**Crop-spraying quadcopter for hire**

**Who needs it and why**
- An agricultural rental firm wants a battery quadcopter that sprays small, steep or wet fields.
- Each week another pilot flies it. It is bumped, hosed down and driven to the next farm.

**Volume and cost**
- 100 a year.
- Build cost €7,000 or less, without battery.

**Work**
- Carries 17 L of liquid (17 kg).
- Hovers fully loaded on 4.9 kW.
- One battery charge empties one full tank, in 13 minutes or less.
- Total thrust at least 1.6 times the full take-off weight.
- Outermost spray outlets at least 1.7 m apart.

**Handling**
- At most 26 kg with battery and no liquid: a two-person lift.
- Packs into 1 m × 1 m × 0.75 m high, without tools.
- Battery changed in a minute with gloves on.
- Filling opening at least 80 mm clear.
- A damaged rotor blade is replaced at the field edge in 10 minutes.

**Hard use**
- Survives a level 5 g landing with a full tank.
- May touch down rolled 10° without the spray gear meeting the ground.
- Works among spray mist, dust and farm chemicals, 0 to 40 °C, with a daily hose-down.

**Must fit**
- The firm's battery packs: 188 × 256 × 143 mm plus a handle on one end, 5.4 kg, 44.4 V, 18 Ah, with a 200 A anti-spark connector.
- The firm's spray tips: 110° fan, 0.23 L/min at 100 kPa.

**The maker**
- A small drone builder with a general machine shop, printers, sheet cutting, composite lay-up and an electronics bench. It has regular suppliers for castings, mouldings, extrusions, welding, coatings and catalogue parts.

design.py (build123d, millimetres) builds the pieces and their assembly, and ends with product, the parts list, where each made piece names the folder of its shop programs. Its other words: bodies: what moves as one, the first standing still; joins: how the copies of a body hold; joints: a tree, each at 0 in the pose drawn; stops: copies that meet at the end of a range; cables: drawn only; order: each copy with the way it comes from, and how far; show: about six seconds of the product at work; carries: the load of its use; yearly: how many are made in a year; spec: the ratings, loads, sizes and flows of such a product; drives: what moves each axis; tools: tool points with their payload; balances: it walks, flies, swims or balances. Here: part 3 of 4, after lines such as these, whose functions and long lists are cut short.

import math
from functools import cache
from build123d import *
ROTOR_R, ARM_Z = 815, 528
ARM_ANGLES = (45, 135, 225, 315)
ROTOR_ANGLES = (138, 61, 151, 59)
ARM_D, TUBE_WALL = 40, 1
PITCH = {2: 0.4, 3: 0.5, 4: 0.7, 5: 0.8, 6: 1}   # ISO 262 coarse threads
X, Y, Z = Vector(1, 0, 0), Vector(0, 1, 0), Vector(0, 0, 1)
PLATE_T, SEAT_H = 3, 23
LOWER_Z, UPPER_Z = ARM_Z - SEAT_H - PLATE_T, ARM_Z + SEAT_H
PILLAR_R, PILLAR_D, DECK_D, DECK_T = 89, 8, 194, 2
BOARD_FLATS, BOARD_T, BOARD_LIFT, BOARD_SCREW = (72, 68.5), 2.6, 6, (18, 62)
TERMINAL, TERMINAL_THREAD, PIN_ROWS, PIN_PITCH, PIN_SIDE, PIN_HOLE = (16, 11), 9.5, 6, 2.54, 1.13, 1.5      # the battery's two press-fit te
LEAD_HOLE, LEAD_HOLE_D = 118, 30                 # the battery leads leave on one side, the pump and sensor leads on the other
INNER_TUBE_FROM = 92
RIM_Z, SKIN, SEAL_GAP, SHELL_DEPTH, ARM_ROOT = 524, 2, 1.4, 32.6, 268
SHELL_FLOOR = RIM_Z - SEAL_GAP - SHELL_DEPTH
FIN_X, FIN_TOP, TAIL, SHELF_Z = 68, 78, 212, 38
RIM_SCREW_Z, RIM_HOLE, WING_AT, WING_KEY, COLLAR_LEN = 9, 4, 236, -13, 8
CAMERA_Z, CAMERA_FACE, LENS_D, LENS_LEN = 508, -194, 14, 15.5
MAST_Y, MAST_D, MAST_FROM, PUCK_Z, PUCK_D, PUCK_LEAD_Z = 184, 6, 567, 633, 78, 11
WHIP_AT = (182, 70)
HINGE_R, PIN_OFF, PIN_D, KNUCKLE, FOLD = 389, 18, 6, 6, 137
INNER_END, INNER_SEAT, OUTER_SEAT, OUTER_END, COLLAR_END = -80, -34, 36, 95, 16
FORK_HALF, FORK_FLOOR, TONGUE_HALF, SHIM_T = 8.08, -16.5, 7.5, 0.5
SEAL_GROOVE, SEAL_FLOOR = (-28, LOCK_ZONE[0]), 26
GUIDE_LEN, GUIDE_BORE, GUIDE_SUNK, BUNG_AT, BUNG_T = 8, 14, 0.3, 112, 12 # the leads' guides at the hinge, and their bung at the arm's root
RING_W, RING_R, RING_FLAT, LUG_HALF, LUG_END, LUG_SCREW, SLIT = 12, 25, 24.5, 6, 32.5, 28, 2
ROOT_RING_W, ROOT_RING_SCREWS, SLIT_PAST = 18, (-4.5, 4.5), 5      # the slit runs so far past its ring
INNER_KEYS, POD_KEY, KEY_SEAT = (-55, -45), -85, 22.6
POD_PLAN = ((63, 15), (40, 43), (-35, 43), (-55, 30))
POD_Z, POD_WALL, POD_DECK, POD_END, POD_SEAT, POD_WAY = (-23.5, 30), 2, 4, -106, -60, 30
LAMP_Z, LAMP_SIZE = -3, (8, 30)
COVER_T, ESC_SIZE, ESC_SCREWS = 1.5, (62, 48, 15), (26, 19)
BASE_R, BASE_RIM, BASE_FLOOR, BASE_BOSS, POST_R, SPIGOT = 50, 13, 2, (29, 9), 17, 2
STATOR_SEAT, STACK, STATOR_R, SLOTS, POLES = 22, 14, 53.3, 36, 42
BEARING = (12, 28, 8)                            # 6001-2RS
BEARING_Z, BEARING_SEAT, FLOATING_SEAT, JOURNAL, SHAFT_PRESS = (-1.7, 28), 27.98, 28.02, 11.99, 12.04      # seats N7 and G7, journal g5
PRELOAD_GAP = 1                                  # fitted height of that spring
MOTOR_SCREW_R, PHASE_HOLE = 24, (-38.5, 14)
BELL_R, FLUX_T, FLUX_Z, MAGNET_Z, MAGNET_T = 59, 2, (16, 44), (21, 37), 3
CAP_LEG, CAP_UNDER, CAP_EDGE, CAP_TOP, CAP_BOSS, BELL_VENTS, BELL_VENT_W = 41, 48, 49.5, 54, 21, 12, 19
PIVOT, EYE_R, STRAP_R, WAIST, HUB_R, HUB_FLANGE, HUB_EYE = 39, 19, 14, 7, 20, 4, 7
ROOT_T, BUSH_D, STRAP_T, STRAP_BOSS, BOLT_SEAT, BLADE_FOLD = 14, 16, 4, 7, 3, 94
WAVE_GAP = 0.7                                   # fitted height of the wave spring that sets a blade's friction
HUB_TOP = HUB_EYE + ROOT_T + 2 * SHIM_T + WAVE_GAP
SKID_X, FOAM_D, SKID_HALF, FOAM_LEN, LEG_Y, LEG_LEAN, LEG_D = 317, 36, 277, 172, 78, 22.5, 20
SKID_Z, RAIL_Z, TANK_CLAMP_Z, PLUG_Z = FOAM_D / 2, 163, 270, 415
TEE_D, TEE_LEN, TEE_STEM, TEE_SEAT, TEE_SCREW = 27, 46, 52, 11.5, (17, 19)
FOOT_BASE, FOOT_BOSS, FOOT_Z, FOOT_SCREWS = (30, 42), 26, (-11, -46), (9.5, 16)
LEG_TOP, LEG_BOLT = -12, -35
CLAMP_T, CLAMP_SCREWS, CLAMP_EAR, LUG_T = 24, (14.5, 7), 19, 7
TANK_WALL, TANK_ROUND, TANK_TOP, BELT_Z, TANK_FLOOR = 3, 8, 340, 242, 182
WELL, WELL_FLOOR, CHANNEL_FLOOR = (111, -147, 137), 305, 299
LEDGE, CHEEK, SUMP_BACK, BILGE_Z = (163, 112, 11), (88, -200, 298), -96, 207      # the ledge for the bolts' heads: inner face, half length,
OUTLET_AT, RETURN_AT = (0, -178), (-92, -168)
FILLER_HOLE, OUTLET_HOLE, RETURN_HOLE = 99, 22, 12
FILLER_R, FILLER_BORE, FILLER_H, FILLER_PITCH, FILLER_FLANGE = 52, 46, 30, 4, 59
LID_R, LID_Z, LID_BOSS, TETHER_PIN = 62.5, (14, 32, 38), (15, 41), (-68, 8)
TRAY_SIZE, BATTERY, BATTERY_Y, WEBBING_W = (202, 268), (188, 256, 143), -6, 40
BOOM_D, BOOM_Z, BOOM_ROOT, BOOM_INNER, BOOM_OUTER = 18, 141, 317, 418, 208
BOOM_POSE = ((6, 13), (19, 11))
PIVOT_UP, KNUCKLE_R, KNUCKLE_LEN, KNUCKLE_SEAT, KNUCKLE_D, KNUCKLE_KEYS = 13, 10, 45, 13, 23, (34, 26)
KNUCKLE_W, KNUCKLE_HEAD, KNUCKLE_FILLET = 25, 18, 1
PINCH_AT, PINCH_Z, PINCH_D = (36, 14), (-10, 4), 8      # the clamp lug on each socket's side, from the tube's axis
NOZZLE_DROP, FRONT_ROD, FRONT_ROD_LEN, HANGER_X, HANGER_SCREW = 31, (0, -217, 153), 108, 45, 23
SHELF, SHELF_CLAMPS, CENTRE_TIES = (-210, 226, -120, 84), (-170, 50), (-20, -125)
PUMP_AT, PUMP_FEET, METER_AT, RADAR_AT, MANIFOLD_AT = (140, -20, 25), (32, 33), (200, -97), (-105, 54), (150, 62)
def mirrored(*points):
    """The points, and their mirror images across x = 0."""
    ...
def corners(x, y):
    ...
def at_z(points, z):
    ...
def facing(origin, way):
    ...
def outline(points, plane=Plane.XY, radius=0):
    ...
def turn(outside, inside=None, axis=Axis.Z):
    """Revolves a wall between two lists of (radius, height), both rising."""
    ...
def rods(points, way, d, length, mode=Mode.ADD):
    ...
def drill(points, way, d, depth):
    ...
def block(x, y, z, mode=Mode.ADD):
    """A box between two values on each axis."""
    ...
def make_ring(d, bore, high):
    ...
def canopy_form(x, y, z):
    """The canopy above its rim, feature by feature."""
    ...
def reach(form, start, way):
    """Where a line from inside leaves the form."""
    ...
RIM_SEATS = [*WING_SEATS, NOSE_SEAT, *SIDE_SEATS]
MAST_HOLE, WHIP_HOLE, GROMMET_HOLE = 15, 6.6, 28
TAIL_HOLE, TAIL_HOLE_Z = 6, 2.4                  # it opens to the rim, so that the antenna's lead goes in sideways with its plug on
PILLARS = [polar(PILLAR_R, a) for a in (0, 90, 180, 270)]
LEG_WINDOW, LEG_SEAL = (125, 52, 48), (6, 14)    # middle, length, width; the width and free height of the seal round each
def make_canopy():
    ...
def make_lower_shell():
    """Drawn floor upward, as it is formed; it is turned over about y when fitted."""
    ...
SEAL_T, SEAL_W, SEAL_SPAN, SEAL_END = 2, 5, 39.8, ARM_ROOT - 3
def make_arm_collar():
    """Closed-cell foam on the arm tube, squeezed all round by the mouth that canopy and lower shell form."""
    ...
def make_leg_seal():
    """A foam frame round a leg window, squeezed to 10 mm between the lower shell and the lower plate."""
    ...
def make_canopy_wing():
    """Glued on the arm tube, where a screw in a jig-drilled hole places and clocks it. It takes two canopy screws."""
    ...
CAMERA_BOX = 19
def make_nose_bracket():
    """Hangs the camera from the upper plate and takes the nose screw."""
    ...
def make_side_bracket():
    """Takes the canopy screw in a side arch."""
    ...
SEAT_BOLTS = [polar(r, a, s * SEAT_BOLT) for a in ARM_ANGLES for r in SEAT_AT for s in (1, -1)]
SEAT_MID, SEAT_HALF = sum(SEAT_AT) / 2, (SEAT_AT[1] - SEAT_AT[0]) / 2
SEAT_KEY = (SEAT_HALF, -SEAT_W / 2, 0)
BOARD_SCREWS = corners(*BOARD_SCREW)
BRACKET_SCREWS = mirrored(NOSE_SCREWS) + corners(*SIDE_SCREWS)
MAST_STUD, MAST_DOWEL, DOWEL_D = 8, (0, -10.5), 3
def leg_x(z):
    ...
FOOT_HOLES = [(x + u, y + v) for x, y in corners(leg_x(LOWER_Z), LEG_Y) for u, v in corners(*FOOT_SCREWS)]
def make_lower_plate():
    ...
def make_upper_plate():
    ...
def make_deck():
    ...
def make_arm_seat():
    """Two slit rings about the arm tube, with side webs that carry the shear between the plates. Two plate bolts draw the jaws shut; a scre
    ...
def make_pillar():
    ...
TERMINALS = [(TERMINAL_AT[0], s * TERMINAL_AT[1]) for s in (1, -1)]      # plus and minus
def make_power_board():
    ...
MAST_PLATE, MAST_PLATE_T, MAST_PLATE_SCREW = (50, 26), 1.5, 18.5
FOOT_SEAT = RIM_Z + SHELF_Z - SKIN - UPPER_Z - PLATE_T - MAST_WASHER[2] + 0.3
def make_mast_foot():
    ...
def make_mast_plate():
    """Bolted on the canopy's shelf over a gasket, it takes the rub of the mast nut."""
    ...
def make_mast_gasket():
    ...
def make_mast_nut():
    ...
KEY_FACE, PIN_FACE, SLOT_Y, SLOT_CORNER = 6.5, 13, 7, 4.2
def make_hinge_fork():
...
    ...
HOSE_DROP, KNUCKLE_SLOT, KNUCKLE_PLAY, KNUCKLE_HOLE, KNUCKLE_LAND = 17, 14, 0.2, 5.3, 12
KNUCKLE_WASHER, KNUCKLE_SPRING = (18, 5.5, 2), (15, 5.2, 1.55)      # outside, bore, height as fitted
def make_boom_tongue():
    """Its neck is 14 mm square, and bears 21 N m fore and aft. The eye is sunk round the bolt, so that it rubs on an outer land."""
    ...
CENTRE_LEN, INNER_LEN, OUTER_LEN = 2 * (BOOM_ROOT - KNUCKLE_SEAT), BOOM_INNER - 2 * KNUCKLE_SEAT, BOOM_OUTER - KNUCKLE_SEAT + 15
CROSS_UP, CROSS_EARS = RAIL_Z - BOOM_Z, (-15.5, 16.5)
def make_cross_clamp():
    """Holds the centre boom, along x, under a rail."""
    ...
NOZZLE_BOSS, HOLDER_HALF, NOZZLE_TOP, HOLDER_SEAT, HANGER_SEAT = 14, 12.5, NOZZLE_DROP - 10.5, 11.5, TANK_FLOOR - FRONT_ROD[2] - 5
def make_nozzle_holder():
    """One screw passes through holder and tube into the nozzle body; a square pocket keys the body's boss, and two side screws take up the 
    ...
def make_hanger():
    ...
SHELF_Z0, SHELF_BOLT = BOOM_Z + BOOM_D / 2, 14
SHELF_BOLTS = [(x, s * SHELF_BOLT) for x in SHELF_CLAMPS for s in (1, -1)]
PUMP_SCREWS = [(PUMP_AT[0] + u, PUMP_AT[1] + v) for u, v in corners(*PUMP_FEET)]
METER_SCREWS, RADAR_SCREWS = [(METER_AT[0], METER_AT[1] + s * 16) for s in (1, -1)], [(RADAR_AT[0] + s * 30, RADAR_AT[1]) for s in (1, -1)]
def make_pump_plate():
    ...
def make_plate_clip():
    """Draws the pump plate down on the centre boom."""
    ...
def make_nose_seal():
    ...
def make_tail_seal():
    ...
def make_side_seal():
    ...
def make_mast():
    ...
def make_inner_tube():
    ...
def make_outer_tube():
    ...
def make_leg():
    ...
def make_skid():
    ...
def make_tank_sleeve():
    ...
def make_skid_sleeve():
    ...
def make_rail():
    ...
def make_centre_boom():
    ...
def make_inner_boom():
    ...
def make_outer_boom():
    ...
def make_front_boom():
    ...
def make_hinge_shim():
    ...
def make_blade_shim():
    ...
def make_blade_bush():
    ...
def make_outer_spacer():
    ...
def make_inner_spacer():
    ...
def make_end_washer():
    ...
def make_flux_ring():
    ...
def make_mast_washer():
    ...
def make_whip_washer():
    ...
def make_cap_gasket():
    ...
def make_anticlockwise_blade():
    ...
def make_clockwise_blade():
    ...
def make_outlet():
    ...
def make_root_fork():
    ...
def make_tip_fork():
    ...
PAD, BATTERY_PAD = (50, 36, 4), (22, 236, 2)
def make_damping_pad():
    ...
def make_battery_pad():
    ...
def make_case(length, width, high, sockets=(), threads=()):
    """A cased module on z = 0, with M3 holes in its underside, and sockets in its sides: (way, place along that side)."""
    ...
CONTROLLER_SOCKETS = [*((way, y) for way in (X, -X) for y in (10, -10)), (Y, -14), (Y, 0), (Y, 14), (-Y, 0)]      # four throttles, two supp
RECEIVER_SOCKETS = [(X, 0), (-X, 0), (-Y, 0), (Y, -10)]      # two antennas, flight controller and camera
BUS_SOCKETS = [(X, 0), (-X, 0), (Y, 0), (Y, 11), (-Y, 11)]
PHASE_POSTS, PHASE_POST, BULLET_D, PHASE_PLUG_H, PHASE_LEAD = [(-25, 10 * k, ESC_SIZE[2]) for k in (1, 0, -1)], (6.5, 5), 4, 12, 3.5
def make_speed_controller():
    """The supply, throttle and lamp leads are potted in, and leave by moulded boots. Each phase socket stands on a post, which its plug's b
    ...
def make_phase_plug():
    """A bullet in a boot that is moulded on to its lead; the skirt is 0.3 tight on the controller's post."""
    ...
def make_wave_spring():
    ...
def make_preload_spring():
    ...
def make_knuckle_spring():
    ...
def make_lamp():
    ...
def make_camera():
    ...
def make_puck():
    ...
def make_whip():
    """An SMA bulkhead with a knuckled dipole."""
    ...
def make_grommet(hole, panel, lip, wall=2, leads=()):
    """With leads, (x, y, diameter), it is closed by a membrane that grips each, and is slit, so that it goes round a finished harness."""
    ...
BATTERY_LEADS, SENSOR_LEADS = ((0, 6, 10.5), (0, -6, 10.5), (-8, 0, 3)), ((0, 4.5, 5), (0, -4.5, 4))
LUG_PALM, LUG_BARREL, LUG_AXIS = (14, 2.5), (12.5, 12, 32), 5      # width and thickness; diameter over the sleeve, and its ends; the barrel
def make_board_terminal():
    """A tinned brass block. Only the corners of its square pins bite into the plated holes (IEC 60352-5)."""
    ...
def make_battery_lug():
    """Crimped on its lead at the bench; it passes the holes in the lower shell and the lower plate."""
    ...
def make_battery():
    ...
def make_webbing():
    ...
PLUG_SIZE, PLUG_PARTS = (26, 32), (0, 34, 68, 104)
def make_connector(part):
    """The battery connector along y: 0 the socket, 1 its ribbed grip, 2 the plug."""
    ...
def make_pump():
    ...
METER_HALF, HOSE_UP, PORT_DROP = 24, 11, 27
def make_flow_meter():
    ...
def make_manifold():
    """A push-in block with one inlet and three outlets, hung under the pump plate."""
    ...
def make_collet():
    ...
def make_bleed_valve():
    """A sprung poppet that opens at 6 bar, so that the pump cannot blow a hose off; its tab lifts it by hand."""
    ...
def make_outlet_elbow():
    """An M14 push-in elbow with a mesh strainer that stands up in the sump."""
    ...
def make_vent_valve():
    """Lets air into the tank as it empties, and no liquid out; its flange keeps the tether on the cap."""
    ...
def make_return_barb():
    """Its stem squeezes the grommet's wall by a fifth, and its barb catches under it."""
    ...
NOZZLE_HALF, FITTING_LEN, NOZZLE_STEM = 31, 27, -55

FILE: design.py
def make_nozzle_body():
    """A through body with M10x1 ends and an anti-drip valve on a branch."""
    branch = (-Z).rotate(Axis.Y, -55)
    with BuildPart() as body:
        turn([(5, -NOZZLE_HALF - 7), (5, -NOZZLE_HALF), (6.5, -NOZZLE_HALF), (6.5, NOZZLE_HALF), (5, NOZZLE_HALF), (5, NOZZLE_HALF + 7)], axis=Axis.X)
        half = NOZZLE_BOSS / 2
        block((-half, half), (-half, half), (-8, NOZZLE_TOP))
        rods([(0, 0, 0)], -Z, 13.5, 30)
        rods([(0, 0, -30)], -Z, 17, -NOZZLE_STEM - 30)
        rods([(0, 0, -14)], branch, 17, 38)
        with BuildSketch(Plane(Vector(0, 0, -14) + branch * 36, z_dir=branch)) as nut:
            RegularPolygon(17, 8)
            fillet(nut.vertices(), 5)
        extrude(amount=11)
        add(Solid.make_cone(15, 7, 5, Plane(Vector(0, 0, -14) + branch * 47, z_dir=branch)))
        drill([(-50, 0, 0)], X, 6, 100)
        drill([(0, 0, 0)], -Z, 5, 60)
        drill([(0, 0, NOZZLE_TOP)], -Z, 4, 9.5)
    return body.part


def make_nozzle_cap():
    with BuildPart() as cap:
        turn([(7, -26), (9, -19), (12, -15), (13, -8), (13, 3), (12, 4)], [(4.5, -26), (4.5, 0), (8.5, 0), (8.5, 4)])
        for s in (1, -1):
            extrude(outline([(s * 10, -2), (s * 16, -5), (s * 15, -16), (s * 8, -27), (s * 6, -27)], Plane.YZ), 1.5, both=True)
    return cap.part


def make_nozzle_tip():
    with BuildPart() as tip:
        turn([(2.5, -34), (4.5, -31), (4.5, 0)], [(0.4, -34), (0.4, -31), (2.5, -29), (2.5, 0)])
        block((-5, 5), (-0.5, 0.5), (-35, -32.5), Mode.SUBTRACT)
    return tip.part


def make_push_fitting():
    with BuildPart() as fitting:
        with BuildSketch(Plane.YZ):
            RegularPolygon(7.5, 6, major_radius=False)
        extrude(amount=12)
        rods([(0, 0, 0)], X, 14, FITTING_LEN)
        drill([(0, 0, 0)], X, 8.2, FITTING_LEN)
        drill([(0, 0, 0)], X, 10, 9)
    return fitting.part


def make_blank_cap():
    with BuildPart() as cap:
        with BuildSketch(Plane.YZ) as sketch:
            RegularPolygon(8, 6, major_radius=False)
            fillet(sketch.vertices(), 3)
        extrude(amount=15)
        drill([(0, 0, 0)], X, 10, 9)
    return cap.part


def make_cable_tie():
    """Round the boom and the hose under it."""
    with BuildPart() as tie:
        with BuildSketch(Plane.YZ):
            Circle(BOOM_D / 2 + 1.2)
            with Locations((0, -HOSE_DROP + 1.5)):
                Circle(6.5)
                Circle(5.3, mode=Mode.SUBTRACT)
            Circle(BOOM_D / 2, mode=Mode.SUBTRACT)
        extrude(amount=1.8, both=True)
    return tie.part


def make_tube_plug(d, deep):
    r, bore = d / 2 - 0.1, d / 2 - TUBE_WALL + 0.2      # 0.4 tight in the tube
    with BuildPart() as plug:
        turn([(bore - 0.8, -deep), (bore, 1 - deep), (bore, 0), (r, 0), (r, deep / 6), (r - 1.4, 0.3 * deep)], axis=Axis.X)
    return plug.part


# ---------------------------------------------------------------- standard parts
HEADS = {"ISO4762": {2: (3.8, 2), 3: (5.5, 3), 4: (7, 4), 5: (8.5, 5)}, "ISO7380": {3: (5.7, 1.65), 4: (7.6, 2.2), 5: (9.5, 2.75), 6: (10.5, 3.3)},
         "TAPPING": {2.9: (5.5, 2.4), 3.5: (6.65, 2.9)}}
NUTS = {3: (5.5, 2.4, 4), 4: (7, 3.2, 5), 5: (8, 4.7, 6.2)}
TANK_WASHER, LUG_WASHER = (25, 5.3, 1.5), (14, 6.4, 1.5)      # a penny washer; DIN 6796, pressed flat


@cache
def standard(name):
    """A standard part to the sizes of its name."""
    kind, size = name.split()
    d, length = [float(v) for v in size.lstrip("M").split("x")] if "x" in size else (float(size.lstrip("M")), 0)
    with BuildPart() as part:
        if kind in HEADS:
            wide, high = HEADS[kind][d]
            crown = [(wide / 2, 0.9 * high), (0.45 * wide, high)] if kind == "ISO4762" else [(wide / 2, 0.2 * high), (0.4 * wide, 0.65 * high), (0.24 * wide, high)]
            point = [(0.1 * d, -length), (d / 2, 0.8 * d - length)] if kind == "TAPPING" else [(0.38 * d, -length), (d / 2, 0.12 * d - length)]
            turn([*point, (d / 2, 0), (wide / 2, 0), *crown])
        elif kind in ("ISO10511", "ISO4035"):
            flats, body, high = NUTS[d] if kind == "ISO10511" else {6: (10, 3.2, 3.2), 8: (13, 4, 4)}[d]
            with BuildSketch():
                RegularPolygon(flats / 2, 6, major_radius=False)
            extrude(amount=body)
            rods([(0, 0, 0)], Z, 0.92 * flats, high)
            drill([(0, 0, 0)], Z, d, high)
        elif kind == "INSERT":
            turn([((d + 1) / 2, -length), ((d + 1) / 2, 0)], [(d / 2, -length), (d / 2, 0)])
        elif kind == "ISO2338":
            turn([(d / 2 - 0.5, 0), (d / 2, 0.5), (d / 2, length - 0.5), (d / 2 - 0.5, length)])
        elif kind == "ORING":
            Torus((d + length) / 2, length / 2)
        if kind in HEADS:
            with BuildSketch(Plane.XY.offset(high)):
                RegularPolygon((0.4 if kind == "ISO4762" else 0.3) * d, 6, major_radius=False)
            extrude(amount=-0.55 * high, mode=Mode.SUBTRACT)
    return part.part


def make_standoff(length):
    """M3, female at z = 0, with a stud at the top."""
    with BuildPart() as standoff:
        with BuildSketch():
            RegularPolygon(2.75, 6, major_radius=False)
        extrude(amount=length)
        rods([(0, 0, length)], Z, 3, 8)
        drill([(0, 0, 0)], Z, 3, length - 1)
    return standoff.part


# ---------------------------------------------------------------- where each copy stands
def within(frames, *places):
    return [frame * place for frame in frames for place in places]


def heads(points, way):
    return [facing(p, way) for p in points]


HERE, OVER, X_UP = Location(), Rot(180, 0, 0), Rot(0, -90, 0)
SIDES = [HERE, Rot(0, 0, 180)]
ARMS = [Location((0, 0, ARM_Z), (0, 0, a)) for a in ARM_ANGLES]
HINGES, PODS = within(ARMS, Pos(HINGE_R, 0, 0)), within(ARMS, Pos(ROTOR_R, 0, 0))
SEATS = within(ARMS, Pos(SEAT_MID, 0, 0))
MOTORS = within(PODS, Pos(0, 0, POD_Z[1]))

ROTORS = [Location(motor.position, (0, 0, angle)) for motor, angle in zip(MOTORS, ROTOR_ANGLES)]
HUBS = within(ROTORS, Pos(0, 0, CAP_TOP))
PIVOTS = within(HUBS, *within(SIDES, Pos(PIVOT, 0, 0)))
BLADES = within(PIVOTS, Pos(0, 0, HUB_EYE + SHIM_T + ROOT_T / 2))
RINGS = within(ARMS, *(Pos(x, 0, 0) for x in RING_AT))
ROOT_RINGS = within(HINGES, Pos(INNER_END + ROOT_RING_W / 2, 0, 0))
LEGS = within(SIDES, *(Location((SKID_X, s * LEG_Y, SKID_Z), (0, -LEG_LEAN, 0)) for s in (1, -1)))
FEET, CLAMPS = (within(LEGS, Pos(0, 0, up_leg(z))) for z in (LOWER_Z, TANK_CLAMP_Z))
TEES = LEGS + [leg * Location(Plane((0, 0, up_leg(RAIL_Z)), x_dir=X, z_dir=Y if k % 2 else -Y)) for k, leg in enumerate(LEGS)]
CROSSES = within(SIDES, Pos(leg_x(RAIL_Z), 0, BOOM_Z))
ROOTS = within(SIDES, Pos(BOOM_ROOT, 0, BOOM_Z + PIVOT_UP))
INNERS = [root * Rot(0, -pose[0], 0) for root, pose in zip(ROOTS, BOOM_POSE)]
KNEES = within(INNERS, Pos(BOOM_INNER, 0, 0))
OUTERS = [knee * Rot(0, -pose[1], 0) for knee, pose in zip(KNEES, BOOM_POSE)]
SPRING_SEAT = KNUCKLE_W / 2 + KNUCKLE_WASHER[2]
HOLDERS = within(OUTERS, Pos(BOOM_OUTER, 0, -PIVOT_UP)) + [Pos(FRONT_ROD)]
NOZZLES = within(HOLDERS, Pos(0, 0, -NOZZLE_DROP))
FITTINGS = within(NOZZLES, SIDES[1] * Pos(NOZZLE_HALF, 0, 0)) + [NOZZLES[2] * Pos(NOZZLE_HALF, 0, 0)]
RIM, TOP, BOARD_Z = Pos(0, 0, RIM_Z), UPPER_Z + PLATE_T, LOWER_Z + PLATE_T + BOARD_LIFT
DECK_TOP, SHELF_TOP, WELL_TOP = TOP + DECK_T, SHELF_Z0 + PLATE_T, WELL_FLOOR + PLATE_T
LUGS = [Pos(x, y, BOARD_Z + BOARD_T + TERMINAL[1]) for x, y in TERMINALS]
SEAM, NECK = Pos(0, 0, RIM_Z - SEAL_GAP), Location(FILLER)
CLIP = Pos(leg_x(PLUG_Z), LEG_Y, PLUG_Z)
PLUG = CLIP * Pos(PLUG_FACE + PLUG_SIZE[0] / 2, PLUG_Y, 0)
PUMP, METER, MANIFOLD = Pos(*PUMP_AT[:2], SHELF_TOP), Pos(*METER_AT, SHELF_TOP), Pos(*MANIFOLD_AT, SHELF_Z0)
ELBOW, BARB = Pos(*OUTLET_AT, TANK_FLOOR - 14), Pos(*RETURN_AT, TANK_TOP + 2) * Rot(0, 0, -30)
VALVE = Location(Plane((-166, -168, 126), x_dir=(-0.8, 0.35, 0.5), z_dir=(0.35, 0.8, 0)))
WHIPS = [Pos(s * WHIP_AT[0], WHIP_AT[1], SHELL_FLOOR) * side for s, side in zip((1, -1), SIDES)]
SQUEEZED = 1.7                                   # what is left of a 2 mm rubber washer
SHELF_FACE = RIM_Z + SHELF_Z - 0.25
MAST_BASE = Pos(0, MAST_Y, SHELF_FACE + SQUEEZED)
CONTROLLER, RADIO, RADAR, MODULE_Y = (56, 40, 16), (40, 26, 12), (76, 54, 18), 58

PLACES = {
    # centre body
    "Lower plate": [Pos(0, 0, LOWER_Z)], "Upper plate": [Pos(0, 0, UPPER_Z)], "Deck": [Pos(0, 0, TOP)],
    "Arm seat": SEATS, "Seat key": within(SEATS, facing(SEAT_KEY, -Y)),
    "Seat bolt": heads(at_z(SEAT_BOLTS[::2], TOP), Z), "Plate screw": heads(at_z(SEAT_BOLTS[1::2], TOP), Z), "Seat screw": heads(at_z(SEAT_BOLTS, LOWER_Z), -Z),
    "Pillar": heads(at_z(PILLARS, LOWER_Z + PLATE_T), Z), "Deck screw": heads(at_z(PILLARS, DECK_TOP), Z),
    "Shell standoff": heads(at_z(PILLARS, SHELL_FLOOR + SKIN), Z), "Shell screw": heads(at_z(PILLARS, SHELL_FLOOR), -Z),
    "Power board": [Pos(0, 0, BOARD_Z)], "Board standoff": heads(at_z(BOARD_SCREWS, BOARD_Z), -Z),
    "Board nut": heads(at_z(BOARD_SCREWS, LOWER_Z), -Z), "Board screw": heads(at_z(BOARD_SCREWS, BOARD_Z + BOARD_T), Z),
    "Board terminal": within(LUGS, Pos(0, 0, -TERMINAL[1])), "Battery lug": LUGS,
    "Lug washer": within(LUGS, Pos(0, 0, LUG_PALM[1])), "Lug screw": within(LUGS, Pos(0, 0, LUG_PALM[1] + LUG_WASHER[2])),
    "Damping pad": [Pos(0, 0, DECK_TOP)], "Flight controller": [Pos(0, 0, DECK_TOP + PAD[2])],
    "Radio receiver": [Pos(0, MODULE_Y, DECK_TOP)], "Bus hub": [Pos(0, -MODULE_Y, DECK_TOP)],
    "Canopy": [RIM], "Lower shell": [SEAM * Rot(0, 180, 0)],
    "Nose seal": [SEAM], "Tail seal": [SEAM], "Side seal": [SEAM, SEAM * Pos(0, 0, SEAL_T) * Rot(0, 180, 0)],
    "Canopy wing": within(ARMS, Pos(WING_AT, 0, 0)), "Wing key": within(ARMS, facing((WING_AT + WING_KEY, -ARM_D / 2 - 2.5, 0), -Y)),
    "Arm collar": within(ARMS, Location(Plane.YZ.offset(ARM_ROOT - COLLAR_LEN - 1))),
    "Nose bracket": [RIM], "Side bracket": within(SIDES, RIM),
    "Bracket screw": heads(at_z(BRACKET_SCREWS, TOP + 4), Z), "Bracket nut": heads(at_z(BRACKET_SCREWS, UPPER_Z), -Z),
    "Canopy screw": [RIM * facing(seat + axis * 0.1, axis) for seat, axis in RIM_SEATS],
    "Camera": [Pos(0, CAMERA_FACE, CAMERA_Z)],
    "Camera screw": [facing((s * (CAMERA_BOX / 2 + 3), CAMERA_FACE + CAMERA_BOX / 2, CAMERA_Z), X * s) for s in (1, -1)],
    "Mast foot": [Pos(0, MAST_Y, TOP)], "Foot nut": [facing((0, MAST_Y, UPPER_Z), -Z)], "Mast nut": [MAST_BASE * Pos(0, 0, MAST_PLATE_T)],
    "Mast washer": [Pos(0, MAST_Y, TOP + FOOT_SEAT)], "Mast gasket": [Pos(0, MAST_Y, SHELF_FACE)], "Mast plate": [MAST_BASE],
    "Mast plate screw": within([MAST_BASE], *heads(mirrored((MAST_PLATE_SCREW, 0, MAST_PLATE_T)), Z)), "Mast plate nut": heads(mirrored((MAST_PLATE_SCREW, MAST_Y, SHELF_FACE - SKIN)), -Z),
    "Mast": [Pos(0, MAST_Y, MAST_FROM) * X_UP], "Mast screw": heads([(MAST_SCREW_X, MAST_Y, z) for z in MAST_KEYS], X), "Satellite antenna": [Pos(0, MAST_Y, PUCK_Z)],
    "Foot dowel": [Pos(MAST_DOWEL[0], MAST_Y + MAST_DOWEL[1], UPPER_Z)],
    "Tail grommet": [RIM * facing(reach(canopy_form, Z * TAIL_HOLE_Z, Y), -Y)],
    "Whip antenna": WHIPS, "Whip washer": within(WHIPS, Pos(0, 0, SKIN)), "Whip nut": within(WHIPS, Pos(0, 0, SKIN + SQUEEZED)),
    "Battery grommet": [Pos(LEAD_HOLE, 0, SHELL_FLOOR)], "Grommet": [Pos(-LEAD_HOLE, 0, SHELL_FLOOR)],
    "Leg seal": [Pos(x, y, SHELL_FLOOR + 0.2) for x, y in corners(LEG_WINDOW[0], LEG_Y)],
    # arms
    "Inner tube": within(ARMS, Pos(INNER_TUBE_FROM, 0, 0)), "Outer tube": within(ARMS, Pos(OUTER_TUBE_FROM, 0, 0)),
    "Hinge fork": HINGES, "Hinge tongue": HINGES, "Lock sleeve": HINGES,
    "Hinge pin": within(HINGES, Pos(0, PIN_OFF, -PIN_FACE)),
    "Hinge shim": within(HINGES, Pos(0, PIN_OFF, FORK_HALF - SHIM_T), Pos(0, PIN_OFF, -FORK_HALF)),
    "Sleeve seal": within(HINGES, facing((sum(SEAL_GROOVE) / 2, 0, 0), X)),
    "Lead guide": within(HINGES, *(facing(X * (KNUCKLE + s * GUIDE_SUNK), X * s) for s in (-1, 1))),
    "Arm bung": within(ARMS, Location(Plane.YZ.offset(BUNG_AT))),
    "Clamp ring": RINGS, "Ring screw": within(RINGS, facing((0, -LUG_HALF, -LUG_SCREW), -Y)),
    "Root ring": ROOT_RINGS, "Root ring screw": within(ROOT_RINGS, *(facing((x, -LUG_HALF, -LUG_SCREW), -Y) for x in ROOT_RING_SCREWS)),
    "Ring key": within(RINGS, *(facing(side * RING_FLAT, side) for side in (Y, -Y))),
    "Fork key": within(HINGES, *(facing((x, 0, KEY_SEAT), Z) for x in INNER_KEYS)),
    "Pod key": within(PODS, *(facing(X * x + side * KEY_SEAT, side) for x, side in POD_KEYS)),
    "Pod": PODS, "Pod cover": within(PODS, Pos(0, 0, POD_Z[0] - COVER_T)), "Speed controller": within(PODS, Pos(0, 0, POD_Z[0])),
    "Cover screw": within(PODS, *heads(at_z(COVER_SCREWS + corners(*ESC_SCREWS)[::2], POD_Z[0] - COVER_T), -Z)),
    "Phase plug": within(PODS, *(Pos(x, y, POD_Z[0] + z) for x, y, z in PHASE_POSTS)),
    "Lamp": within(PODS, Pos(POD_PLAN[0][0] - POD_WALL, 0, LAMP_Z)),
    # motors and propellers
    "Motor base": MOTORS, "Motor screw": within(MOTORS, *heads(at_z(MOTOR_SCREWS, -POD_DECK), -Z)),
    "Lead grommet": within(MOTORS, Pos(PHASE_HOLE[0], 0, -POD_DECK)),
    "Stator core": within(MOTORS, Pos(0, 0, STATOR_SEAT)), "Stator winding": within(MOTORS, Pos(0, 0, STATOR_SEAT)),
    "Bearing outer ring": within(MOTORS, *(Pos(0, 0, z) for z in BEARING_Z)), "Bearing inner ring": within(ROTORS, *(Pos(0, 0, z) for z in BEARING_Z)),
    "Preload spring": within(MOTORS, Pos(0, 0, BEARING_Z[0] + BEARING[2])), "Outer spacer": within(MOTORS, Pos(0, 0, BEARING_Z[0] + BEARING[2] + PRELOAD_GAP)),
    "Inner spacer": within(ROTORS, Pos(0, 0, BEARING_Z[0] + BEARING[2])),
    "Rotor cap": ROTORS, "Rotor shaft": ROTORS, "Flux ring": ROTORS, "Magnet ring": within(ROTORS, Pos(0, 0, MAGNET_Z[0])),
    "End washer": within(ROTORS, Pos(0, 0, BEARING_Z[0] - END_WASHER[2])), "End screw": within(ROTORS, facing((0, 0, BEARING_Z[0] - END_WASHER[2]), -Z)),
    "Hub": HUBS, "Hub screw": within(HUBS, *heads(at_z(HUB_SCREWS, HUB_FLANGE), Z)), "Hub strap": within(HUBS, Pos(0, 0, HUB_TOP)),
    "Balancing screw": within(HUBS, *(facing((0, s * WAIST, TRIM_Z), Y * s) for s in (1, -1))),
    "Blade bush": within(PIVOTS, Pos(0, 0, HUB_EYE)), "Blade shim": within(PIVOTS, Pos(0, 0, HUB_EYE), Pos(0, 0, HUB_TOP - WAVE_GAP - SHIM_T)),
    "Wave spring": within(PIVOTS, Pos(0, 0, HUB_TOP - WAVE_GAP)), "Blade bolt": within(PIVOTS, Pos(0, 0, HUB_TOP + BOLT_SEAT)),
    "Anticlockwise blade": BLADES[0:2] + BLADES[4:6], "Clockwise blade": BLADES[2:4] + BLADES[6:8],
    # undercarriage
    "Leg socket": FEET, "Socket screw": heads(at_z(FOOT_HOLES, LOWER_Z + PLATE_T), Z),
    "Leg": within(LEGS, Pos(0, 0, TEE_SEAT) * X_UP),
    "Leg bolt": [foot * facing((0, s * FOOT_BOSS / 2, LEG_BOLT), Y * s) for foot, s in zip(FEET, (1, -1) * 2)],
    "Leg nut": [foot * facing((0, s * FOOT_BOSS / 2, LEG_BOLT), Y * s) for foot, s in zip(FEET, (-1, 1) * 2)],
    "Tee": TEES, "Tee screw": within(TEES, *(facing((EAR, s * TEE_SCREW[0], TEE_SCREW[1]), X) for s in (1, -1))),
    "Skid": within(SIDES, Location((SKID_X, -SKID[1] / 2, SKID_Z), (0, 0, 90))),
    "Skid sleeve": within(SIDES, *(Location((SKID_X, s * (SKID_HALF - FOAM_LEN), SKID_Z), (0, 0, s * 90)) for s in (1, -1))),
    "Skid plug": within(SIDES, *(Location((SKID_X, s * SKID[1] / 2, SKID_Z), (0, 0, s * 90)) for s in (1, -1))),
    "Rail": within(SIDES, Location((leg_x(RAIL_Z), -RAIL[1] / 2, RAIL_Z), (0, 0, 90))),
    "Tank clamp": CLAMPS, "Clamp screw": within(CLAMPS, *(facing((CLAMP_SCREWS[0], -CLAMP_T / 2, s * CLAMP_SCREWS[1]), -Y) for s in (1, -1))),
    "Clamp bolt": within(CLAMPS, facing((0, -CLAMP_T / 2, -CLAMP_SCREWS[1]), -Y)), "Clamp nut": within(CLAMPS, facing((0, CLAMP_T / 2, -CLAMP_SCREWS[1]), Y)),
    "Tank bolt": within(CLAMPS, facing(CLAMP_SEAT + PLATE_UP * LUG_T, PLATE_UP)),
    "Plug clip": [CLIP], "Plug screw": within([CLIP], *(facing((PLUG_FACE - CLIP_T, y, 0), -X) for y in PLUG_SCREWS)),
    "Battery socket": [PLUG], "Connector grip": [PLUG], "Battery plug": [PLUG], "Dust cap": [Pos(190, 106, 322) * Rot(-15, 0, 0)],
    # tank and battery
    "Tank": [HERE], "Tank sleeve": [Pos(p) * X_UP for p in TANK_BOLTS], "Tank washer": heads(TANK_BOLTS, -Z), "Tank nut": heads(at_z(TANK_BOLTS, BILGE_Z - TANK_WASHER[2]), -Z),
    "Tray insert": heads(TANK_INSERTS[0][0], Z), "Tank insert": heads(TANK_INSERTS[1][0], Z) + heads(TANK_INSERTS[2][0], -Z),
    "Filler neck": [NECK], "Filler cap": [NECK], "Cap gasket": [NECK * Pos(0, 0, FILLER_H - 0.2)], "Vent valve": [NECK * Pos(0, 0, LID_BOSS[1])],
    "Tether ring": [NECK], "Tether strap": [NECK], "Tether screw": [NECK * facing((TETHER_LUGS[0], *TETHER_PIN), X)],
    "Outlet": [Pos(*OUTLET_AT, TANK_FLOOR)], "Outlet elbow": [ELBOW], "Return grommet": [facing((*RETURN_AT, TANK_TOP), -Z)], "Return barb": [BARB],
    "Battery tray": [Pos(0, 0, WELL_FLOOR)], "Tray screw": heads(at_z(TRAY_HOLES, WELL_FLOOR + TRAY_SEAT), Z),
    "Battery pad": [Pos(x, BATTERY_Y, WELL_TOP) for x, _ in TRAY_HOLES[:2]], "Battery": [Pos(0, BATTERY_Y, WELL_TOP + BATTERY_PAD[2])], "Battery strap": [Pos(0, 0, WELL_FLOOR)],
    # spray system
    "Cross clamp": CROSSES, "Cross clamp screw": within(CROSSES, facing((0, -EAR, CROSS_EARS[0]), -Y), facing((EAR, 0, CROSS_UP + CROSS_EARS[1]), X)),
    "Centre boom": [Pos(-CENTRE_LEN / 2, 0, BOOM_Z)], "Inner boom": within(INNERS, Pos(KNUCKLE_SEAT, 0, -PIVOT_UP)), "Outer boom": within(OUTERS, Pos(KNUCKLE_SEAT, 0, -PIVOT_UP)),
    "Root fork": ROOTS, "Tip fork": KNEES, "Boom tongue": INNERS + OUTERS,
    "Knuckle bolt": within(ROOTS + KNEES, facing(-Y * (SPRING_SEAT + KNUCKLE_SPRING[2]), -Y)), "Knuckle nut": within(ROOTS + KNEES, facing(Y * (SPRING_SEAT + KNUCKLE_SPRING[2]), Y)),
    "Knuckle washer": within(ROOTS + KNEES, *(facing(side * KNUCKLE_W / 2, side) for side in (-Y, Y))),
    "Knuckle spring": within(ROOTS + KNEES, *(facing(side * SPRING_SEAT, side) for side in (-Y, Y))),
    "Pinch screw": within(ROOTS + KNEES, SIDES[1] * Pos(*PINCH_AT, PINCH_Z[1] - PIVOT_UP)) + within(INNERS + OUTERS, Pos(*PINCH_AT, PINCH_Z[1] - PIVOT_UP)),
    "Knuckle screw": within(ROOTS + KNEES, Pos(-KNUCKLE_KEYS[0], 0, KNUCKLE_D / 2 - PIVOT_UP - 0.5)) + within(INNERS + OUTERS, Pos(KNUCKLE_KEYS[1], 0, KNUCKLE_D / 2 - PIVOT_UP - 0.5)),
    "Cable tie": within(INNERS, Pos(BOOM_INNER - 54, 0, -PIVOT_UP), Pos(54, 0, -PIVOT_UP)) + within(OUTERS, Pos(58, 0, -PIVOT_UP)) + [Pos(x, 0, BOOM_Z) for x in CENTRE_TIES],
    "Front boom": [Pos(FRONT_ROD) * Pos(-FRONT_ROD_LEN / 2, 0, 0)], "Hanger": within([Pos(FRONT_ROD)], Pos(HANGER_X, 0, 0), Pos(-HANGER_X, 0, 0)),
    "Hanger screw": within([Pos(FRONT_ROD)], *heads(mirrored((HANGER_X, HANGER_SCREW, HANGER_SEAT)), -Z)),
    "Boom plug": within(OUTERS, Pos(KNUCKLE_SEAT + OUTER_LEN, 0, -PIVOT_UP)) + within([Pos(FRONT_ROD)], *within(SIDES, Pos(FRONT_ROD_LEN / 2, 0, 0))),
    "Nozzle holder": HOLDERS, "Holder screw": within(HOLDERS, Pos(0, 0, HOLDER_SEAT)), "Nozzle body": NOZZLES,
    "Holder key": within(HOLDERS, *(facing(side * HOLDER_HALF, side) for side in (Y, -Y))),
    "Nozzle cap": within(NOZZLES, Pos(0, 0, NOZZLE_STEM)), "Nozzle tip": within(NOZZLES, Pos(0, 0, NOZZLE_STEM)),
    "Push fitting": FITTINGS, "Fitting collet": within(FITTINGS, Pos(FITTING_LEN, 0, 0)), "Blank cap": within(NOZZLES[:2], Pos(NOZZLE_HALF, 0, 0)),
    "Pump plate": [Pos(0, 0, SHELF_Z0)], "Plate clip": [Pos(x, 0, BOOM_Z) for x in SHELF_CLAMPS],
    "Clip bolt": heads(at_z(SHELF_BOLTS, BOOM_Z - 2), -Z), "Clip nut": heads(at_z(SHELF_BOLTS, SHELF_TOP), Z),
    "Pump": [PUMP], "Pump screw": heads(at_z(PUMP_SCREWS, SHELF_Z0), -Z),
    "Flow meter": [METER], "Meter collet": within([METER], *within(SIDES, Pos(METER_HALF, 0, HOSE_UP))), "Meter screw": heads(at_z(METER_SCREWS, SHELF_Z0), -Z),
    "Manifold": [MANIFOLD], "Radar": [Pos(*RADAR_AT, SHELF_Z0) * OVER], "Shelf screw": heads(at_z([*RADAR_SCREWS, MANIFOLD_AT], SHELF_TOP), Z),
    "Bleed valve": [VALVE], "Valve collet": within([VALVE], *within(SIDES, Pos(17, 0, 0))),
}

# fasteners, all named by their job; screws in metal threads that have no lock nut are set with thread locker
STANDARD = {
    "Seat bolt": "ISO4762 M4x35", "Plate screw": "ISO7380 M4x10", "Seat screw": "ISO7380 M4x10", "Seat key": "ISO7380 M4x12", "Mast screw": f"ISO7380 M3x{MAST_SCREW_LEN}",
    "Mast plate screw": "ISO7380 M3x10", "Mast plate nut": "ISO10511 M3", "Clamp bolt": "ISO7380 M4x30", "Clamp nut": "ISO10511 M4", "Holder key": "TAPPING 2.9x6.5",
    "Foot dowel": "ISO2338 3x6", "Wing key": "TAPPING 2.9x6.5", "Tank nut": "ISO10511 M5",
    "Pinch screw": "TAPPING 2.9x13", "Lug screw": "ISO7380 M6x12", "Deck screw": "ISO4762 M3x12", "Shell screw": "ISO7380 M3x8",
    "Board nut": "ISO10511 M3", "Board screw": "ISO7380 M3x6", "Bracket screw": "ISO7380 M3x12", "Bracket nut": "ISO10511 M3",
    "Canopy screw": "TAPPING 2.9x9.5", "Camera screw": "ISO4762 M2x6", "Foot nut": "ISO4035 M8", "Whip nut": "ISO4035 M6",
    "Hinge pin": "ISO2338 6x26", "Sleeve seal": "ORING 52x2", "Ring screw": "ISO4762 M3x12", "Root ring screw": "ISO4762 M3x12", "Ring key": "ISO7380 M3x6",
    "Fork key": "ISO7380 M3x5", "Pod key": "ISO7380 M3x5", "Cover screw": "ISO7380 M3x6", "Motor screw": "ISO4762 M4x12", "End screw": "ISO4762 M5x10",
    "Hub screw": "ISO7380 M4x12", "Balancing screw": "ISO7380 M3x6", "Blade bolt": "ISO7380 M6x25", "Socket screw": "ISO7380 M4x10",
    "Leg bolt": "ISO4762 M4x35", "Leg nut": "ISO10511 M4", "Tee screw": "TAPPING 3.5x16", "Clamp screw": "ISO7380 M4x22", "Tank bolt": "ISO4762 M5x55",
    "Plug screw": "ISO7380 M3x14", "Tray insert": "INSERT M3x5", "Tank insert": "INSERT M4x8", "Tether screw": "TAPPING 2.9x25",
    "Tray screw": "ISO7380 M3x6", "Cross clamp screw": "TAPPING 3.5x16", "Knuckle bolt": "ISO7380 M5x40", "Knuckle nut": "ISO10511 M5",
    "Knuckle screw": "TAPPING 2.9x6.5", "Hanger screw": "ISO4762 M4x12", "Holder screw": "ISO4762 M4x30", "Clip bolt": "ISO4762 M3x20", "Clip nut": "ISO10511 M3",
    "Pump screw": "ISO7380 M4x8", "Meter screw": "ISO7380 M3x8", "Shelf screw": "ISO7380 M3x8",
}


def copies(name, shape=None):
    shape = shape or standard(STANDARD[name])
    return [place * shape for place in PLACES[name]]


if __name__ == "__main__":
    assembly = Compound(children=[
        *copies("Lower plate", make_lower_plate()),  # Lower plate
        *copies("Upper plate", make_upper_plate()),  # Upper plate
        *copies("Deck", make_deck()),  # Deck
        *copies("Arm seat", make_arm_seat()),  # Arm seat
        *copies("Seat key"),  # Seat key
        *copies("Seat bolt"),  # Seat bolt
        *copies("Plate screw"),  # Plate screw
        *copies("Seat screw"),  # Seat screw
        *copies("Pillar", make_pillar()),  # Pillar
        *copies("Deck screw"),  # Deck screw
        *copies("Shell standoff", make_standoff(LOWER_Z - SHELL_FLOOR - SKIN)),  # Shell standoff
        *copies("Shell screw"),  # Shell screw
        *copies("Power board", make_power_board()),  # Power board
        *copies("Board standoff", make_standoff(BOARD_LIFT)),  # Board standoff
        *copies("Board nut"),  # Board nut
        *copies("Board screw"),  # Board screw
        *copies("Board terminal", make_board_terminal()),  # Board terminal
        *copies("Battery lug", make_battery_lug()),  # Battery lug
        *copies("Lug washer", make_ring(*LUG_WASHER)),  # Lug washer
        *copies("Lug screw"),  # Lug screw
        *copies("Damping pad", make_damping_pad()),  # Damping pad
        *copies("Flight controller", make_case(*CONTROLLER, sockets=CONTROLLER_SOCKETS)),  # Flight controller
        *copies("Radio receiver", make_case(*RADIO, sockets=RECEIVER_SOCKETS)),  # Radio receiver
        *copies("Bus hub", make_case(*RADIO, sockets=BUS_SOCKETS)),  # Bus hub
        *copies("Canopy", make_canopy()),  # Canopy
        *copies("Lower shell", make_lower_shell()),  # Lower shell
        *copies("Nose seal", make_nose_seal()),  # Nose seal
        *copies("Tail seal", make_tail_seal()),  # Tail seal
        *copies("Side seal", make_side_seal()),  # Side seal
        *copies("Leg seal", make_leg_seal()),  # Leg seal
        *copies("Canopy wing", make_canopy_wing()),  # Canopy wing
        *copies("Wing key"),  # Wing key
        *copies("Arm collar", make_arm_collar()),  # Arm collar
        *copies("Nose bracket", make_nose_bracket()),  # Nose bracket
        *copies("Side bracket", make_side_bracket()),  # Side bracket
        *copies("Bracket screw"),  # Bracket screw
        *copies("Bracket nut"),  # Bracket nut
        *copies("Canopy screw"),  # Canopy screw
        *copies("Camera", make_camera()),  # Camera
        *copies("Camera screw"),  # Camera screw
        *copies("Mast foot", make_mast_foot()),  # Mast foot
        *copies("Foot nut"),  # Foot nut
        *copies("Foot dowel"),  # Foot dowel
        *copies("Mast nut", make_mast_nut()),  # Mast nut
        *copies("Mast washer", make_mast_washer()),  # Mast washer
        *copies("Mast gasket", make_mast_gasket()),  # Mast gasket
        *copies("Mast plate", make_mast_plate()),  # Mast plate
        *copies("Mast plate screw"),  # Mast plate screw
        *copies("Mast plate nut"),  # Mast plate nut
        *copies("Mast", make_mast()),  # Mast
        *copies("Mast screw"),  # Mast screw
        *copies("Satellite antenna", make_puck()),  # Satellite antenna
        *copies("Tail grommet", make_grommet(TAIL_HOLE, SKIN, 1, 1.5)),  # Tail grommet
        *copies("Whip antenna", make_whip()),  # Whip antenna
        *copies("Whip washer", make_whip_washer()),  # Whip washer
        *copies("Whip nut"),  # Whip nut
        *copies("Grommet", make_grommet(GROMMET_HOLE, SKIN, 2, leads=SENSOR_LEADS)),  # Grommet
        *copies("Battery grommet", make_grommet(GROMMET_HOLE, SKIN, 2, leads=BATTERY_LEADS)),  # Battery grommet
        *copies("Inner tube", make_inner_tube()),  # Inner tube
        *copies("Outer tube", make_outer_tube()),  # Outer tube
        *copies("Hinge fork", make_hinge_fork()),  # Hinge fork
        *copies("Hinge tongue", make_hinge_tongue()),  # Hinge tongue
        *copies("Lock sleeve", make_lock_sleeve()),  # Lock sleeve
        *copies("Hinge pin"),  # Hinge pin
        *copies("Hinge shim", make_hinge_shim()),  # Hinge shim
        *copies("Sleeve seal"),  # Sleeve seal
        *copies("Lead guide", make_lead_guide()),  # Lead guide
        *copies("Arm bung", make_arm_bung()),  # Arm bung
        *copies("Clamp ring", make_clamp_ring()),  # Clamp ring
        *copies("Ring screw"),  # Ring screw
        *copies("Root ring", make_root_ring()),  # Root ring
        *copies("Root ring screw"),  # Root ring screw
        *copies("Ring key"),  # Ring key
        *copies("Fork key"),  # Fork key
        *copies("Pod key"),  # Pod key
        *copies("Pod", make_pod()),  # Pod
        *copies("Pod cover", make_pod_cover()),  # Pod cover
        *copies("Speed controller", make_speed_controller()),  # Speed controller
        *copies("Phase plug", make_phase_plug()),  # Phase plug
        *copies("Cover screw"),  # Cover screw
        *copies("Lamp", make_lamp()),  # Lamp
        *copies("Motor base", make_motor_base()),  # Motor base
        *copies("Motor screw"),  # Motor screw
        *copies("Lead grommet", make_grommet(PHASE_HOLE[1], POD_DECK + BASE_FLOOR, 0.7)),  # Lead grommet
        *copies("Stator core", make_stator()),  # Stator core
        *copies("Stator winding", make_winding()),  # Stator winding

        *copies("Bearing outer ring", make_ring(BEARING[1], 17.7, BEARING[2])),  # Bearing outer ring
        *copies("Bearing inner ring", make_ring(17.1, BEARING[0], BEARING[2])),  # Bearing inner ring
        *copies("Outer spacer", make_outer_spacer()),  # Outer spacer
        *copies("Preload spring", make_preload_spring()),  # Preload spring
        *copies("Inner spacer", make_inner_spacer()),  # Inner spacer
        *copies("Rotor cap", make_rotor_cap()),  # Rotor cap
        *copies("Rotor shaft", make_rotor_shaft()),  # Rotor shaft
        *copies("Flux ring", make_flux_ring()),  # Flux ring
        *copies("Magnet ring", make_magnet_ring()),  # Magnet ring
        *copies("End washer", make_end_washer()),  # End washer
        *copies("End screw"),  # End screw
        *copies("Hub", make_hub()),  # Hub
        *copies("Hub screw"),  # Hub screw
        *copies("Hub strap", make_hub_strap()),  # Hub strap
        *copies("Balancing screw"),  # Balancing screw
        *copies("Blade bush", make_blade_bush()),  # Blade bush
        *copies("Blade shim", make_blade_shim()),  # Blade shim
        *copies("Wave spring", make_wave_spring()),  # Wave spring
        *copies("Blade bolt"),  # Blade bolt
        *copies("Anticlockwise blade", make_anticlockwise_blade()),  # Anticlockwise blade
        *copies("Clockwise blade", make_clockwise_blade()),  # Clockwise blade
        *copies("Leg socket", make_leg_socket()),  # Leg socket
        *copies("Socket screw"),  # Socket screw
        *copies("Leg", make_leg()),  # Leg
        *copies("Leg bolt"),  # Leg bolt
        *copies("Leg nut"),  # Leg nut
        *copies("Tee", make_tee()),  # Tee
        *copies("Tee screw"),  # Tee screw
        *copies("Skid", make_skid()),  # Skid
        *copies("Skid sleeve", make_skid_sleeve()),  # Skid sleeve
        *copies("Skid plug", make_tube_plug(LEG_D, 12)),  # Skid plug
        *copies("Rail", make_rail()),  # Rail
        *copies("Tank clamp", make_tank_clamp()),  # Tank clamp
        *copies("Clamp screw"),  # Clamp screw
        *copies("Clamp bolt"),  # Clamp bolt
        *copies("Clamp nut"),  # Clamp nut
        *copies("Tank bolt"),  # Tank bolt
        *copies("Plug clip", make_plug_clip()),  # Plug clip
        *copies("Plug screw"),  # Plug screw
        *copies("Battery socket", make_connector(0)),  # Battery socket
        *copies("Connector grip", make_connector(1)),  # Connector grip
        *copies("Battery plug", make_connector(2)),  # Battery plug
        *copies("Dust cap", make_case(18, 26, 30)),  # Dust cap
        *copies("Tank", make_tank()),  # Tank
        *copies("Tank sleeve", make_tank_sleeve()),  # Tank sleeve
        *copies("Tank washer", make_ring(*TANK_WASHER)),  # Tank washer
        *copies("Tank nut"),  # Tank nut
        *copies("Tray insert"),  # Tray insert
        *copies("Tank insert"),  # Tank insert
        *copies("Filler neck", make_filler_neck()),  # Filler neck
        *copies("Filler cap", make_filler_cap()),  # Filler cap
        *copies("Cap gasket", make_cap_gasket()),  # Cap gasket
        *copies("Vent valve", make_vent_valve()),  # Vent valve
        *copies("Tether ring", make_tether_ring()),  # Tether ring
        *copies("Tether strap", make_tether_strap()),  # Tether strap
        *copies("Tether screw"),  # Tether screw
        *copies("Outlet", make_outlet()),  # Outlet
        *copies("Outlet elbow", make_outlet_elbow()),  # Outlet elbow
        *copies("Return grommet", make_grommet(RETURN_HOLE, TANK_WALL, 0.7)),  # Return grommet
        *copies("Return barb", make_return_barb()),  # Return barb
        *copies("Battery tray", make_battery_tray()),  # Battery tray
        *copies("Tray screw"),  # Tray screw
        *copies("Battery pad", make_battery_pad()),  # Battery pad
        *copies("Battery", make_battery()),  # Battery
        *copies("Battery strap", make_webbing()),  # Battery strap
        *copies("Cross clamp", make_cross_clamp()),  # Cross clamp
        *copies("Cross clamp screw"),  # Cross clamp screw
        *copies("Centre boom", make_centre_boom()),  # Centre boom
        *copies("Inner boom", make_inner_boom()),  # Inner boom
        *copies("Outer boom", make_outer_boom()),  # Outer boom
        *copies("Root fork", make_root_fork()),  # Root fork
        *copies("Tip fork", make_tip_fork()),  # Tip fork
        *copies("Boom tongue", make_boom_tongue()),  # Boom tongue
        *copies("Knuckle bolt"),  # Knuckle bolt
        *copies("Knuckle nut"),  # Knuckle nut
        *copies("Knuckle washer", make_ring(*KNUCKLE_WASHER)),  # Knuckle washer
        *copies("Knuckle spring", make_knuckle_spring()),  # Knuckle spring
        *copies("Pinch screw"),  # Pinch screw
        *copies("Knuckle screw"),  # Knuckle screw
        *copies("Cable tie", make_cable_tie()),  # Cable tie
        *copies("Front boom", make_front_boom()),  # Front boom
        *copies("Hanger", make_hanger()),  # Hanger
        *copies("Hanger screw"),  # Hanger screw
        *copies("Boom plug", make_tube_plug(BOOM_D, 8)),  # Boom plug
        *copies("Nozzle holder", make_nozzle_holder()),  # Nozzle holder
        *copies("Holder screw"),  # Holder screw
        *copies("Holder key"),  # Holder key
        *copies("Nozzle body", make_nozzle_body()),  # Nozzle body
        *copies("Nozzle cap", make_nozzle_cap()),  # Nozzle cap
        *copies("Nozzle tip", make_nozzle_tip()),  # Nozzle tip
        *copies("Push fitting", make_push_fitting()),  # Push fitting
        *copies("Fitting collet", make_collet()),  # Fitting collet
        *copies("Blank cap", make_blank_cap()),  # Blank cap
        *copies("Pump plate", make_pump_plate()),  # Pump plate
        *copies("Plate clip", make_plate_clip()),  # Plate clip
        *copies("Clip bolt"),  # Clip bolt
        *copies("Clip nut"),  # Clip nut
        *copies("Pump", make_pump()),  # Pump
        *copies("Pump screw"),  # Pump screw
        *copies("Flow meter", make_flow_meter()),  # Flow meter
        *copies("Meter collet", make_collet()),  # Meter collet
        *copies("Meter screw"),  # Meter screw
        *copies("Manifold", make_manifold()),  # Manifold
        *copies("Radar", make_case(*RADAR, sockets=[(X, 0), (-X, 0)], threads=mirrored((30, 0)))),  # Radar
        *copies("Shelf screw"),  # Shelf screw
        *copies("Bleed valve", make_bleed_valve()),  # Bleed valve
        *copies("Valve collet", make_collet()),  # Valve collet
    ])

# ---------------------------------------------------------------- the product
BLACK_ANODISE, CARBON, BLACK_PLASTIC = "#1e1e20 anodised aluminium", "#3a3a3c anodised aluminium", "#222224 plastic"
ALU, LAMINATE = "aluminium 6061-T6", "phenolic laminate"


def made(name, material, finish, **more):
    return {name: {"folder": name.lower().replace(" ", "_"), "material": material, "finish": finish, **more}}


def bought(name, what, finish, material, grams, *threads):
    return {name: {"bought": what, "finish": finish, "material": material, "grams": grams, **({"threads": list(threads)} if threads else {})}}


def thread(male, d, start, way, length, pitch=None):
    return {"male": male, "d": d, "pitch": pitch or PITCH[d], "from": list(start), "to": list(Vector(start) + way * length)}


def holes_under(points, d, depth):
    return [thread(False, d, p, Z, depth) for p in at_z(points, 0)]


def names(piece, *numbers):
    return [f"{piece}-{k + 1}" for k in numbers or range(len(PLACES[piece]))]


def one(piece, k=0):
    return names(piece, k)[0]


def share(piece, k, of=4):
    """The copies of a piece that belong to the k-th of several like units."""
    each = len(PLACES[piece]) // of
    return names(piece, *range(k * each, (k + 1) * each))


def blade(j):
    return one("Clockwise blade" if j // 2 % 2 else "Anticlockwise blade", j % 2 + j // 4 * 2)


def spot(frame, point=(0, 0, 0)):
    return [round(v, 4) for v in (frame * Pos(point)).position]


def aim(frame, way):
    return [round(v, 6) for v in (frame * Pos(Vector(way).normalized())).position - frame.position]


def put(what, way=None, travel=60, frame=HERE, **more):
    what = [what] if isinstance(what, str) else what
    return {"put": what, **({"from": aim(frame, way), "travel": travel} if way is not None else {}), **more}


def driven(*fasteners, travel=30):
    """Steps that bring fasteners in along their axes, those of one direction together."""
    steps = {}
    for name in (n for some in fasteners for n in (names(some) if some in list(PLACES) else [some] if isinstance(some, str) else some)):
        piece, _, number = name.rpartition("-")
        steps.setdefault(tuple(aim(PLACES[piece][int(number) - 1], Z)), []).append(name)
    return [{"put": some, "from": list(way), "travel": travel} for way, some in steps.items()]


def group(name, *steps):
    return {"group": name, "steps": [s for step in steps for s in (step if isinstance(step, list) else [step])]}


def arm_steps(k):
    arm, n = ARMS[k], k + 1
    rings, ring_screws = share("Clamp ring", k), share("Ring screw", k)
    bearings = [[one(ring, 2 * k + i) for ring in ("Bearing outer ring", "Bearing inner ring")] for i in (0, 1)]
    return [
        group(f"bell {n}", put(one("Rotor cap", k)), put(one("Rotor shaft", k), Z), put(one("Flux ring", k), -Z), put(one("Magnet ring", k), -Z)),
        group(f"motor {n}", put(one("Motor base", k)), put(bearings[1], -Z), put(one("Outer spacer", k), -Z), put(one("Preload spring", k), -Z), put(one("Inner spacer", k), -Z), put(bearings[0], -Z),
              put([one("Stator core", k), one("Stator winding", k)], Z), put(f"@bell {n}", Z), put(one("End washer", k), -Z), driven(one("End screw", k))),
        group(f"cover {n}", put(one("Pod cover", k)), put(one("Speed controller", k), Z), driven(share("Cover screw", k)[4:]), put(share("Phase plug", k), Z, 20)),
        group(f"pod {n}", put(one("Pod", k)), put(one("Lamp", k), path=[[8 * v for v in aim(arm, -X)], [0, 0, -60]]),
              put(f"@motor {n}", Z), driven(share("Motor screw", k), travel=60), put(one("Lead grommet", k), -Z, 10),
              put(one("Hub", k), Z), driven(share("Hub screw", k), share("Balancing screw", k)), put(rings[1], -X, 30, arm)),
        group(f"tongue {n}", put(one("Hinge tongue", k)), put(one("Lead guide", 2 * k + 1), -X, 30, arm)),
        group(f"arm {n}", put(one("Hinge fork", k)), put(one("Lead guide", 2 * k), X, 20, arm), put(one("Root ring", k), -X, 30, arm), put(one("Inner tube", k), -X, 60, arm), driven(share("Root ring screw", k), share("Fork key", k)),
              put(one("Arm collar", k), -X, 200, arm), put(one("Canopy wing", k), -X, 200, arm), put(one("Arm seat", k), -X, 120, arm), driven(one("Seat key", k), one("Wing key", k)),
              put(one("Sleeve seal", k), X, 40, arm), put(f"@tongue {n}", X, 30, arm), put(share("Hinge shim", k), Y, 20, arm), put(one("Hinge pin", k), Z),
              put(one("Lock sleeve", k), X, 140, arm), put(rings[0], X, 30, arm), put(one("Outer tube", k), X, 80, arm), put(f"@pod {n}", X, 60, arm),
              driven(share("Ring key", k), ring_screws, share("Pod key", k)),
              # the controller's leads are drawn through the arm with bare contacts, which then click into their plug
              put(f"@cover {n}", -Z), driven(share("Cover screw", k)[:4]), put(one("Arm bung", k), -X, 40, arm)),
        put(f"@arm {n}", Z), *driven(share("Seat screw", k))]


def blade_steps(k):
    shims = share("Blade shim", k)
    return [put(share("Blade bush", k), Z), put(shims[::2], Z), put([blade(2 * k), blade(2 * k + 1)], Z), put(shims[1::2], Z),
            put(share("Wave spring", k), Z), put(one("Hub strap", k), Z), *driven(share("Blade bolt", k))]


def fitting_step(k):
    return put([one("Push fitting", k), one("Fitting collet", k)], X, 20, FITTINGS[k])


def nozzle_group(k):
    ends = [fitting_step(k), put(one("Blank cap", k), X, 20, NOZZLES[k]) if k < 2 else fitting_step(3)]
    return group(f"nozzle {k + 1}", put([one(part, k) for part in ("Nozzle body", "Nozzle cap", "Nozzle tip")]), ends)


def side_steps(k):
    leg, side, tees = LEGS[2 * k], SIDES[k], names("Tee")
    return [group(f"rail {k + 1}", put(one("Rail", k)), put(one("Cross clamp", k), Y, 100, side), put(tees[4 + 2 * k], Y, 60, side), put(tees[5 + 2 * k], -Y, 60, side)),
            put(f"@rail {k + 1}", -Z, 200, leg),
            group(f"skid {k + 1}", put(one("Skid", k)), *([put(tees[2 * k + i], Y * s, 240, side), put(one("Skid sleeve", 2 * k + i), Y * s, 200, side), put(one("Skid plug", 2 * k + i), Y * s, 20, side)]
                                                          for i, s in enumerate((1, -1)))),
            put(f"@skid {k + 1}", -Z, 60, leg)]


def knuckle_steps(k):
    return [*driven(share("Knuckle washer", k)), *driven(share("Knuckle spring", k)), *driven(one("Knuckle bolt", k), one("Knuckle nut", k), travel=45)]


def boom_steps(k):
    inner, outer = INNERS[k], OUTERS[k]
    screws = [list(pair) for pair in zip(names("Knuckle screw"), names("Pinch screw"))]
    return [put(one("Root fork", k), X, 50, SIDES[k]), *driven(screws[k]), nozzle_group(k),
            group(f"outer boom {k + 1}", put(one("Outer boom", k)), put(one("Boom tongue", 2 + k), -X, 50, outer), put(one("Nozzle holder", k), X, 40, outer), put(one("Boom plug", k), X, 20, outer),
                  put(f"@nozzle {k + 1}", -Z, 20, outer), driven(one("Holder screw", k), share("Holder key", k, 3), screws[6 + k], travel=40)),
            group(f"inner boom {k + 1}", put(one("Inner boom", k)), put(one("Boom tongue", k), -X, 50, inner), put(one("Tip fork", k), X, 50, inner), driven(screws[2 + k], screws[4 + k])),
            put(f"@inner boom {k + 1}", X, 30, SIDES[k]), *knuckle_steps(k), put(f"@outer boom {k + 1}", X, 30, outer), *knuckle_steps(2 + k)]


ORDER = [
    put("Lower plate-1"), put(names("Leg socket"), -Z), *driven("Socket screw"), put(names("Pillar"), Z), put(names("Shell standoff"), -Z),
    group("power board", put("Power board-1"), put(names("Board terminal"), Z, 20)),
    put(names("Board standoff"), Z), *driven("Board nut"), put("@power board", Z), *driven("Board screw"),
    *(step for k in range(4) for step in arm_steps(k)),
    group("mast foot", put("Mast foot-1"), put("Foot dowel-1", -Z, 10)),
    group("upper plate", put("Upper plate-1"), put(names("Side bracket"), Z), put("Nose bracket-1", Z), driven("Bracket screw", "Bracket nut"), put("@mast foot", Z), driven("Foot nut"),
          put("Mast washer-1", Z), put("Camera-1", -Z), driven("Camera screw")),
    put("@upper plate", Z), *driven("Seat bolt", "Plate screw", travel=50),
    group("lower shell", put("Lower shell-1"), put(names("Whip antenna"), -Z), put(names("Whip washer"), Z), driven("Whip nut"),
          put(names("Nose seal") + names("Tail seal") + names("Side seal") + names("Leg seal"), Z)),
    put("@lower shell", path=[[0, -2.7, 0], [0, 0, -80]]), *driven("Shell screw"),
    nozzle_group(2),
    group("front boom", put("Front boom-1"), put("Nozzle holder-3", X, 80), put("@nozzle 3", -Z), driven("Holder screw-3", share("Holder key", 2, 3), travel=40),
          put("Hanger-1", X), put("Boom plug-3", X), put("Hanger-2", -X), put("Boom plug-4", -X)),
    group("filler cap", put("Filler cap-1"), put("Cap gasket-1", -Z, 30, NECK)),
    group("tank", put("Tank-1"), driven("Tray insert", "Tank insert"), put(names("Tank sleeve"), -Z), put("Filler neck-1", Z, 20, NECK), put("Outlet-1", -Z), put("Outlet elbow-1", -Z),
          put("Return grommet-1", Z, 10), put("Return barb-1", Z), put("Tether ring-1", Z, 40, NECK), put("@filler cap", Z, 40, NECK), put("Tether strap-1", Z, 60, NECK), 
          put("Vent valve-1", Z, 20, NECK), driven("Tether screw"), put("Battery tray-1", Z), driven("Tray screw"), put(names("Battery pad"), Z), put(names("Tank clamp"), Z),
          driven("Tank bolt", travel=70), driven("Tank washer"), driven("Tank nut"), put("@front boom", -Z), driven("Hanger screw", travel=100)),
    put(names("Leg", 0, 1), -Z, 60, LEGS[0]),
    group("connector", put("Plug clip-1"), put(["Battery socket-1", "Connector grip-1", "Battery plug-1"], X), driven("Plug screw")), put("@connector", -Z, 450, LEGS[0]),
    # the finished harness goes up through shell and plate, one lead at a time, and is bolted on through the well
    put(names("Battery lug"), path=[[0, 0, 5], [-8, 0, 0], [0, 0, 50]]), put(names("Lug washer"), Z), *driven("Lug screw"), put(["Grommet-1", "Battery grommet-1"], -Z, 10),
    put("Deck-1", Z), *driven("Deck screw"), put(["Damping pad-1", "Radio receiver-1", "Bus hub-1"], Z), put("Flight controller-1", Z),
    put("@tank", -Z, 320, LEGS[0]), put(names("Leg", 2, 3), -Z, 520, LEGS[2]), *driven("Leg bolt", "Leg nut", "Clamp bolt", "Clamp screw", travel=36), *driven("Clamp nut", travel=10),
    *side_steps(0), *side_steps(1), *driven("Tee screw"),
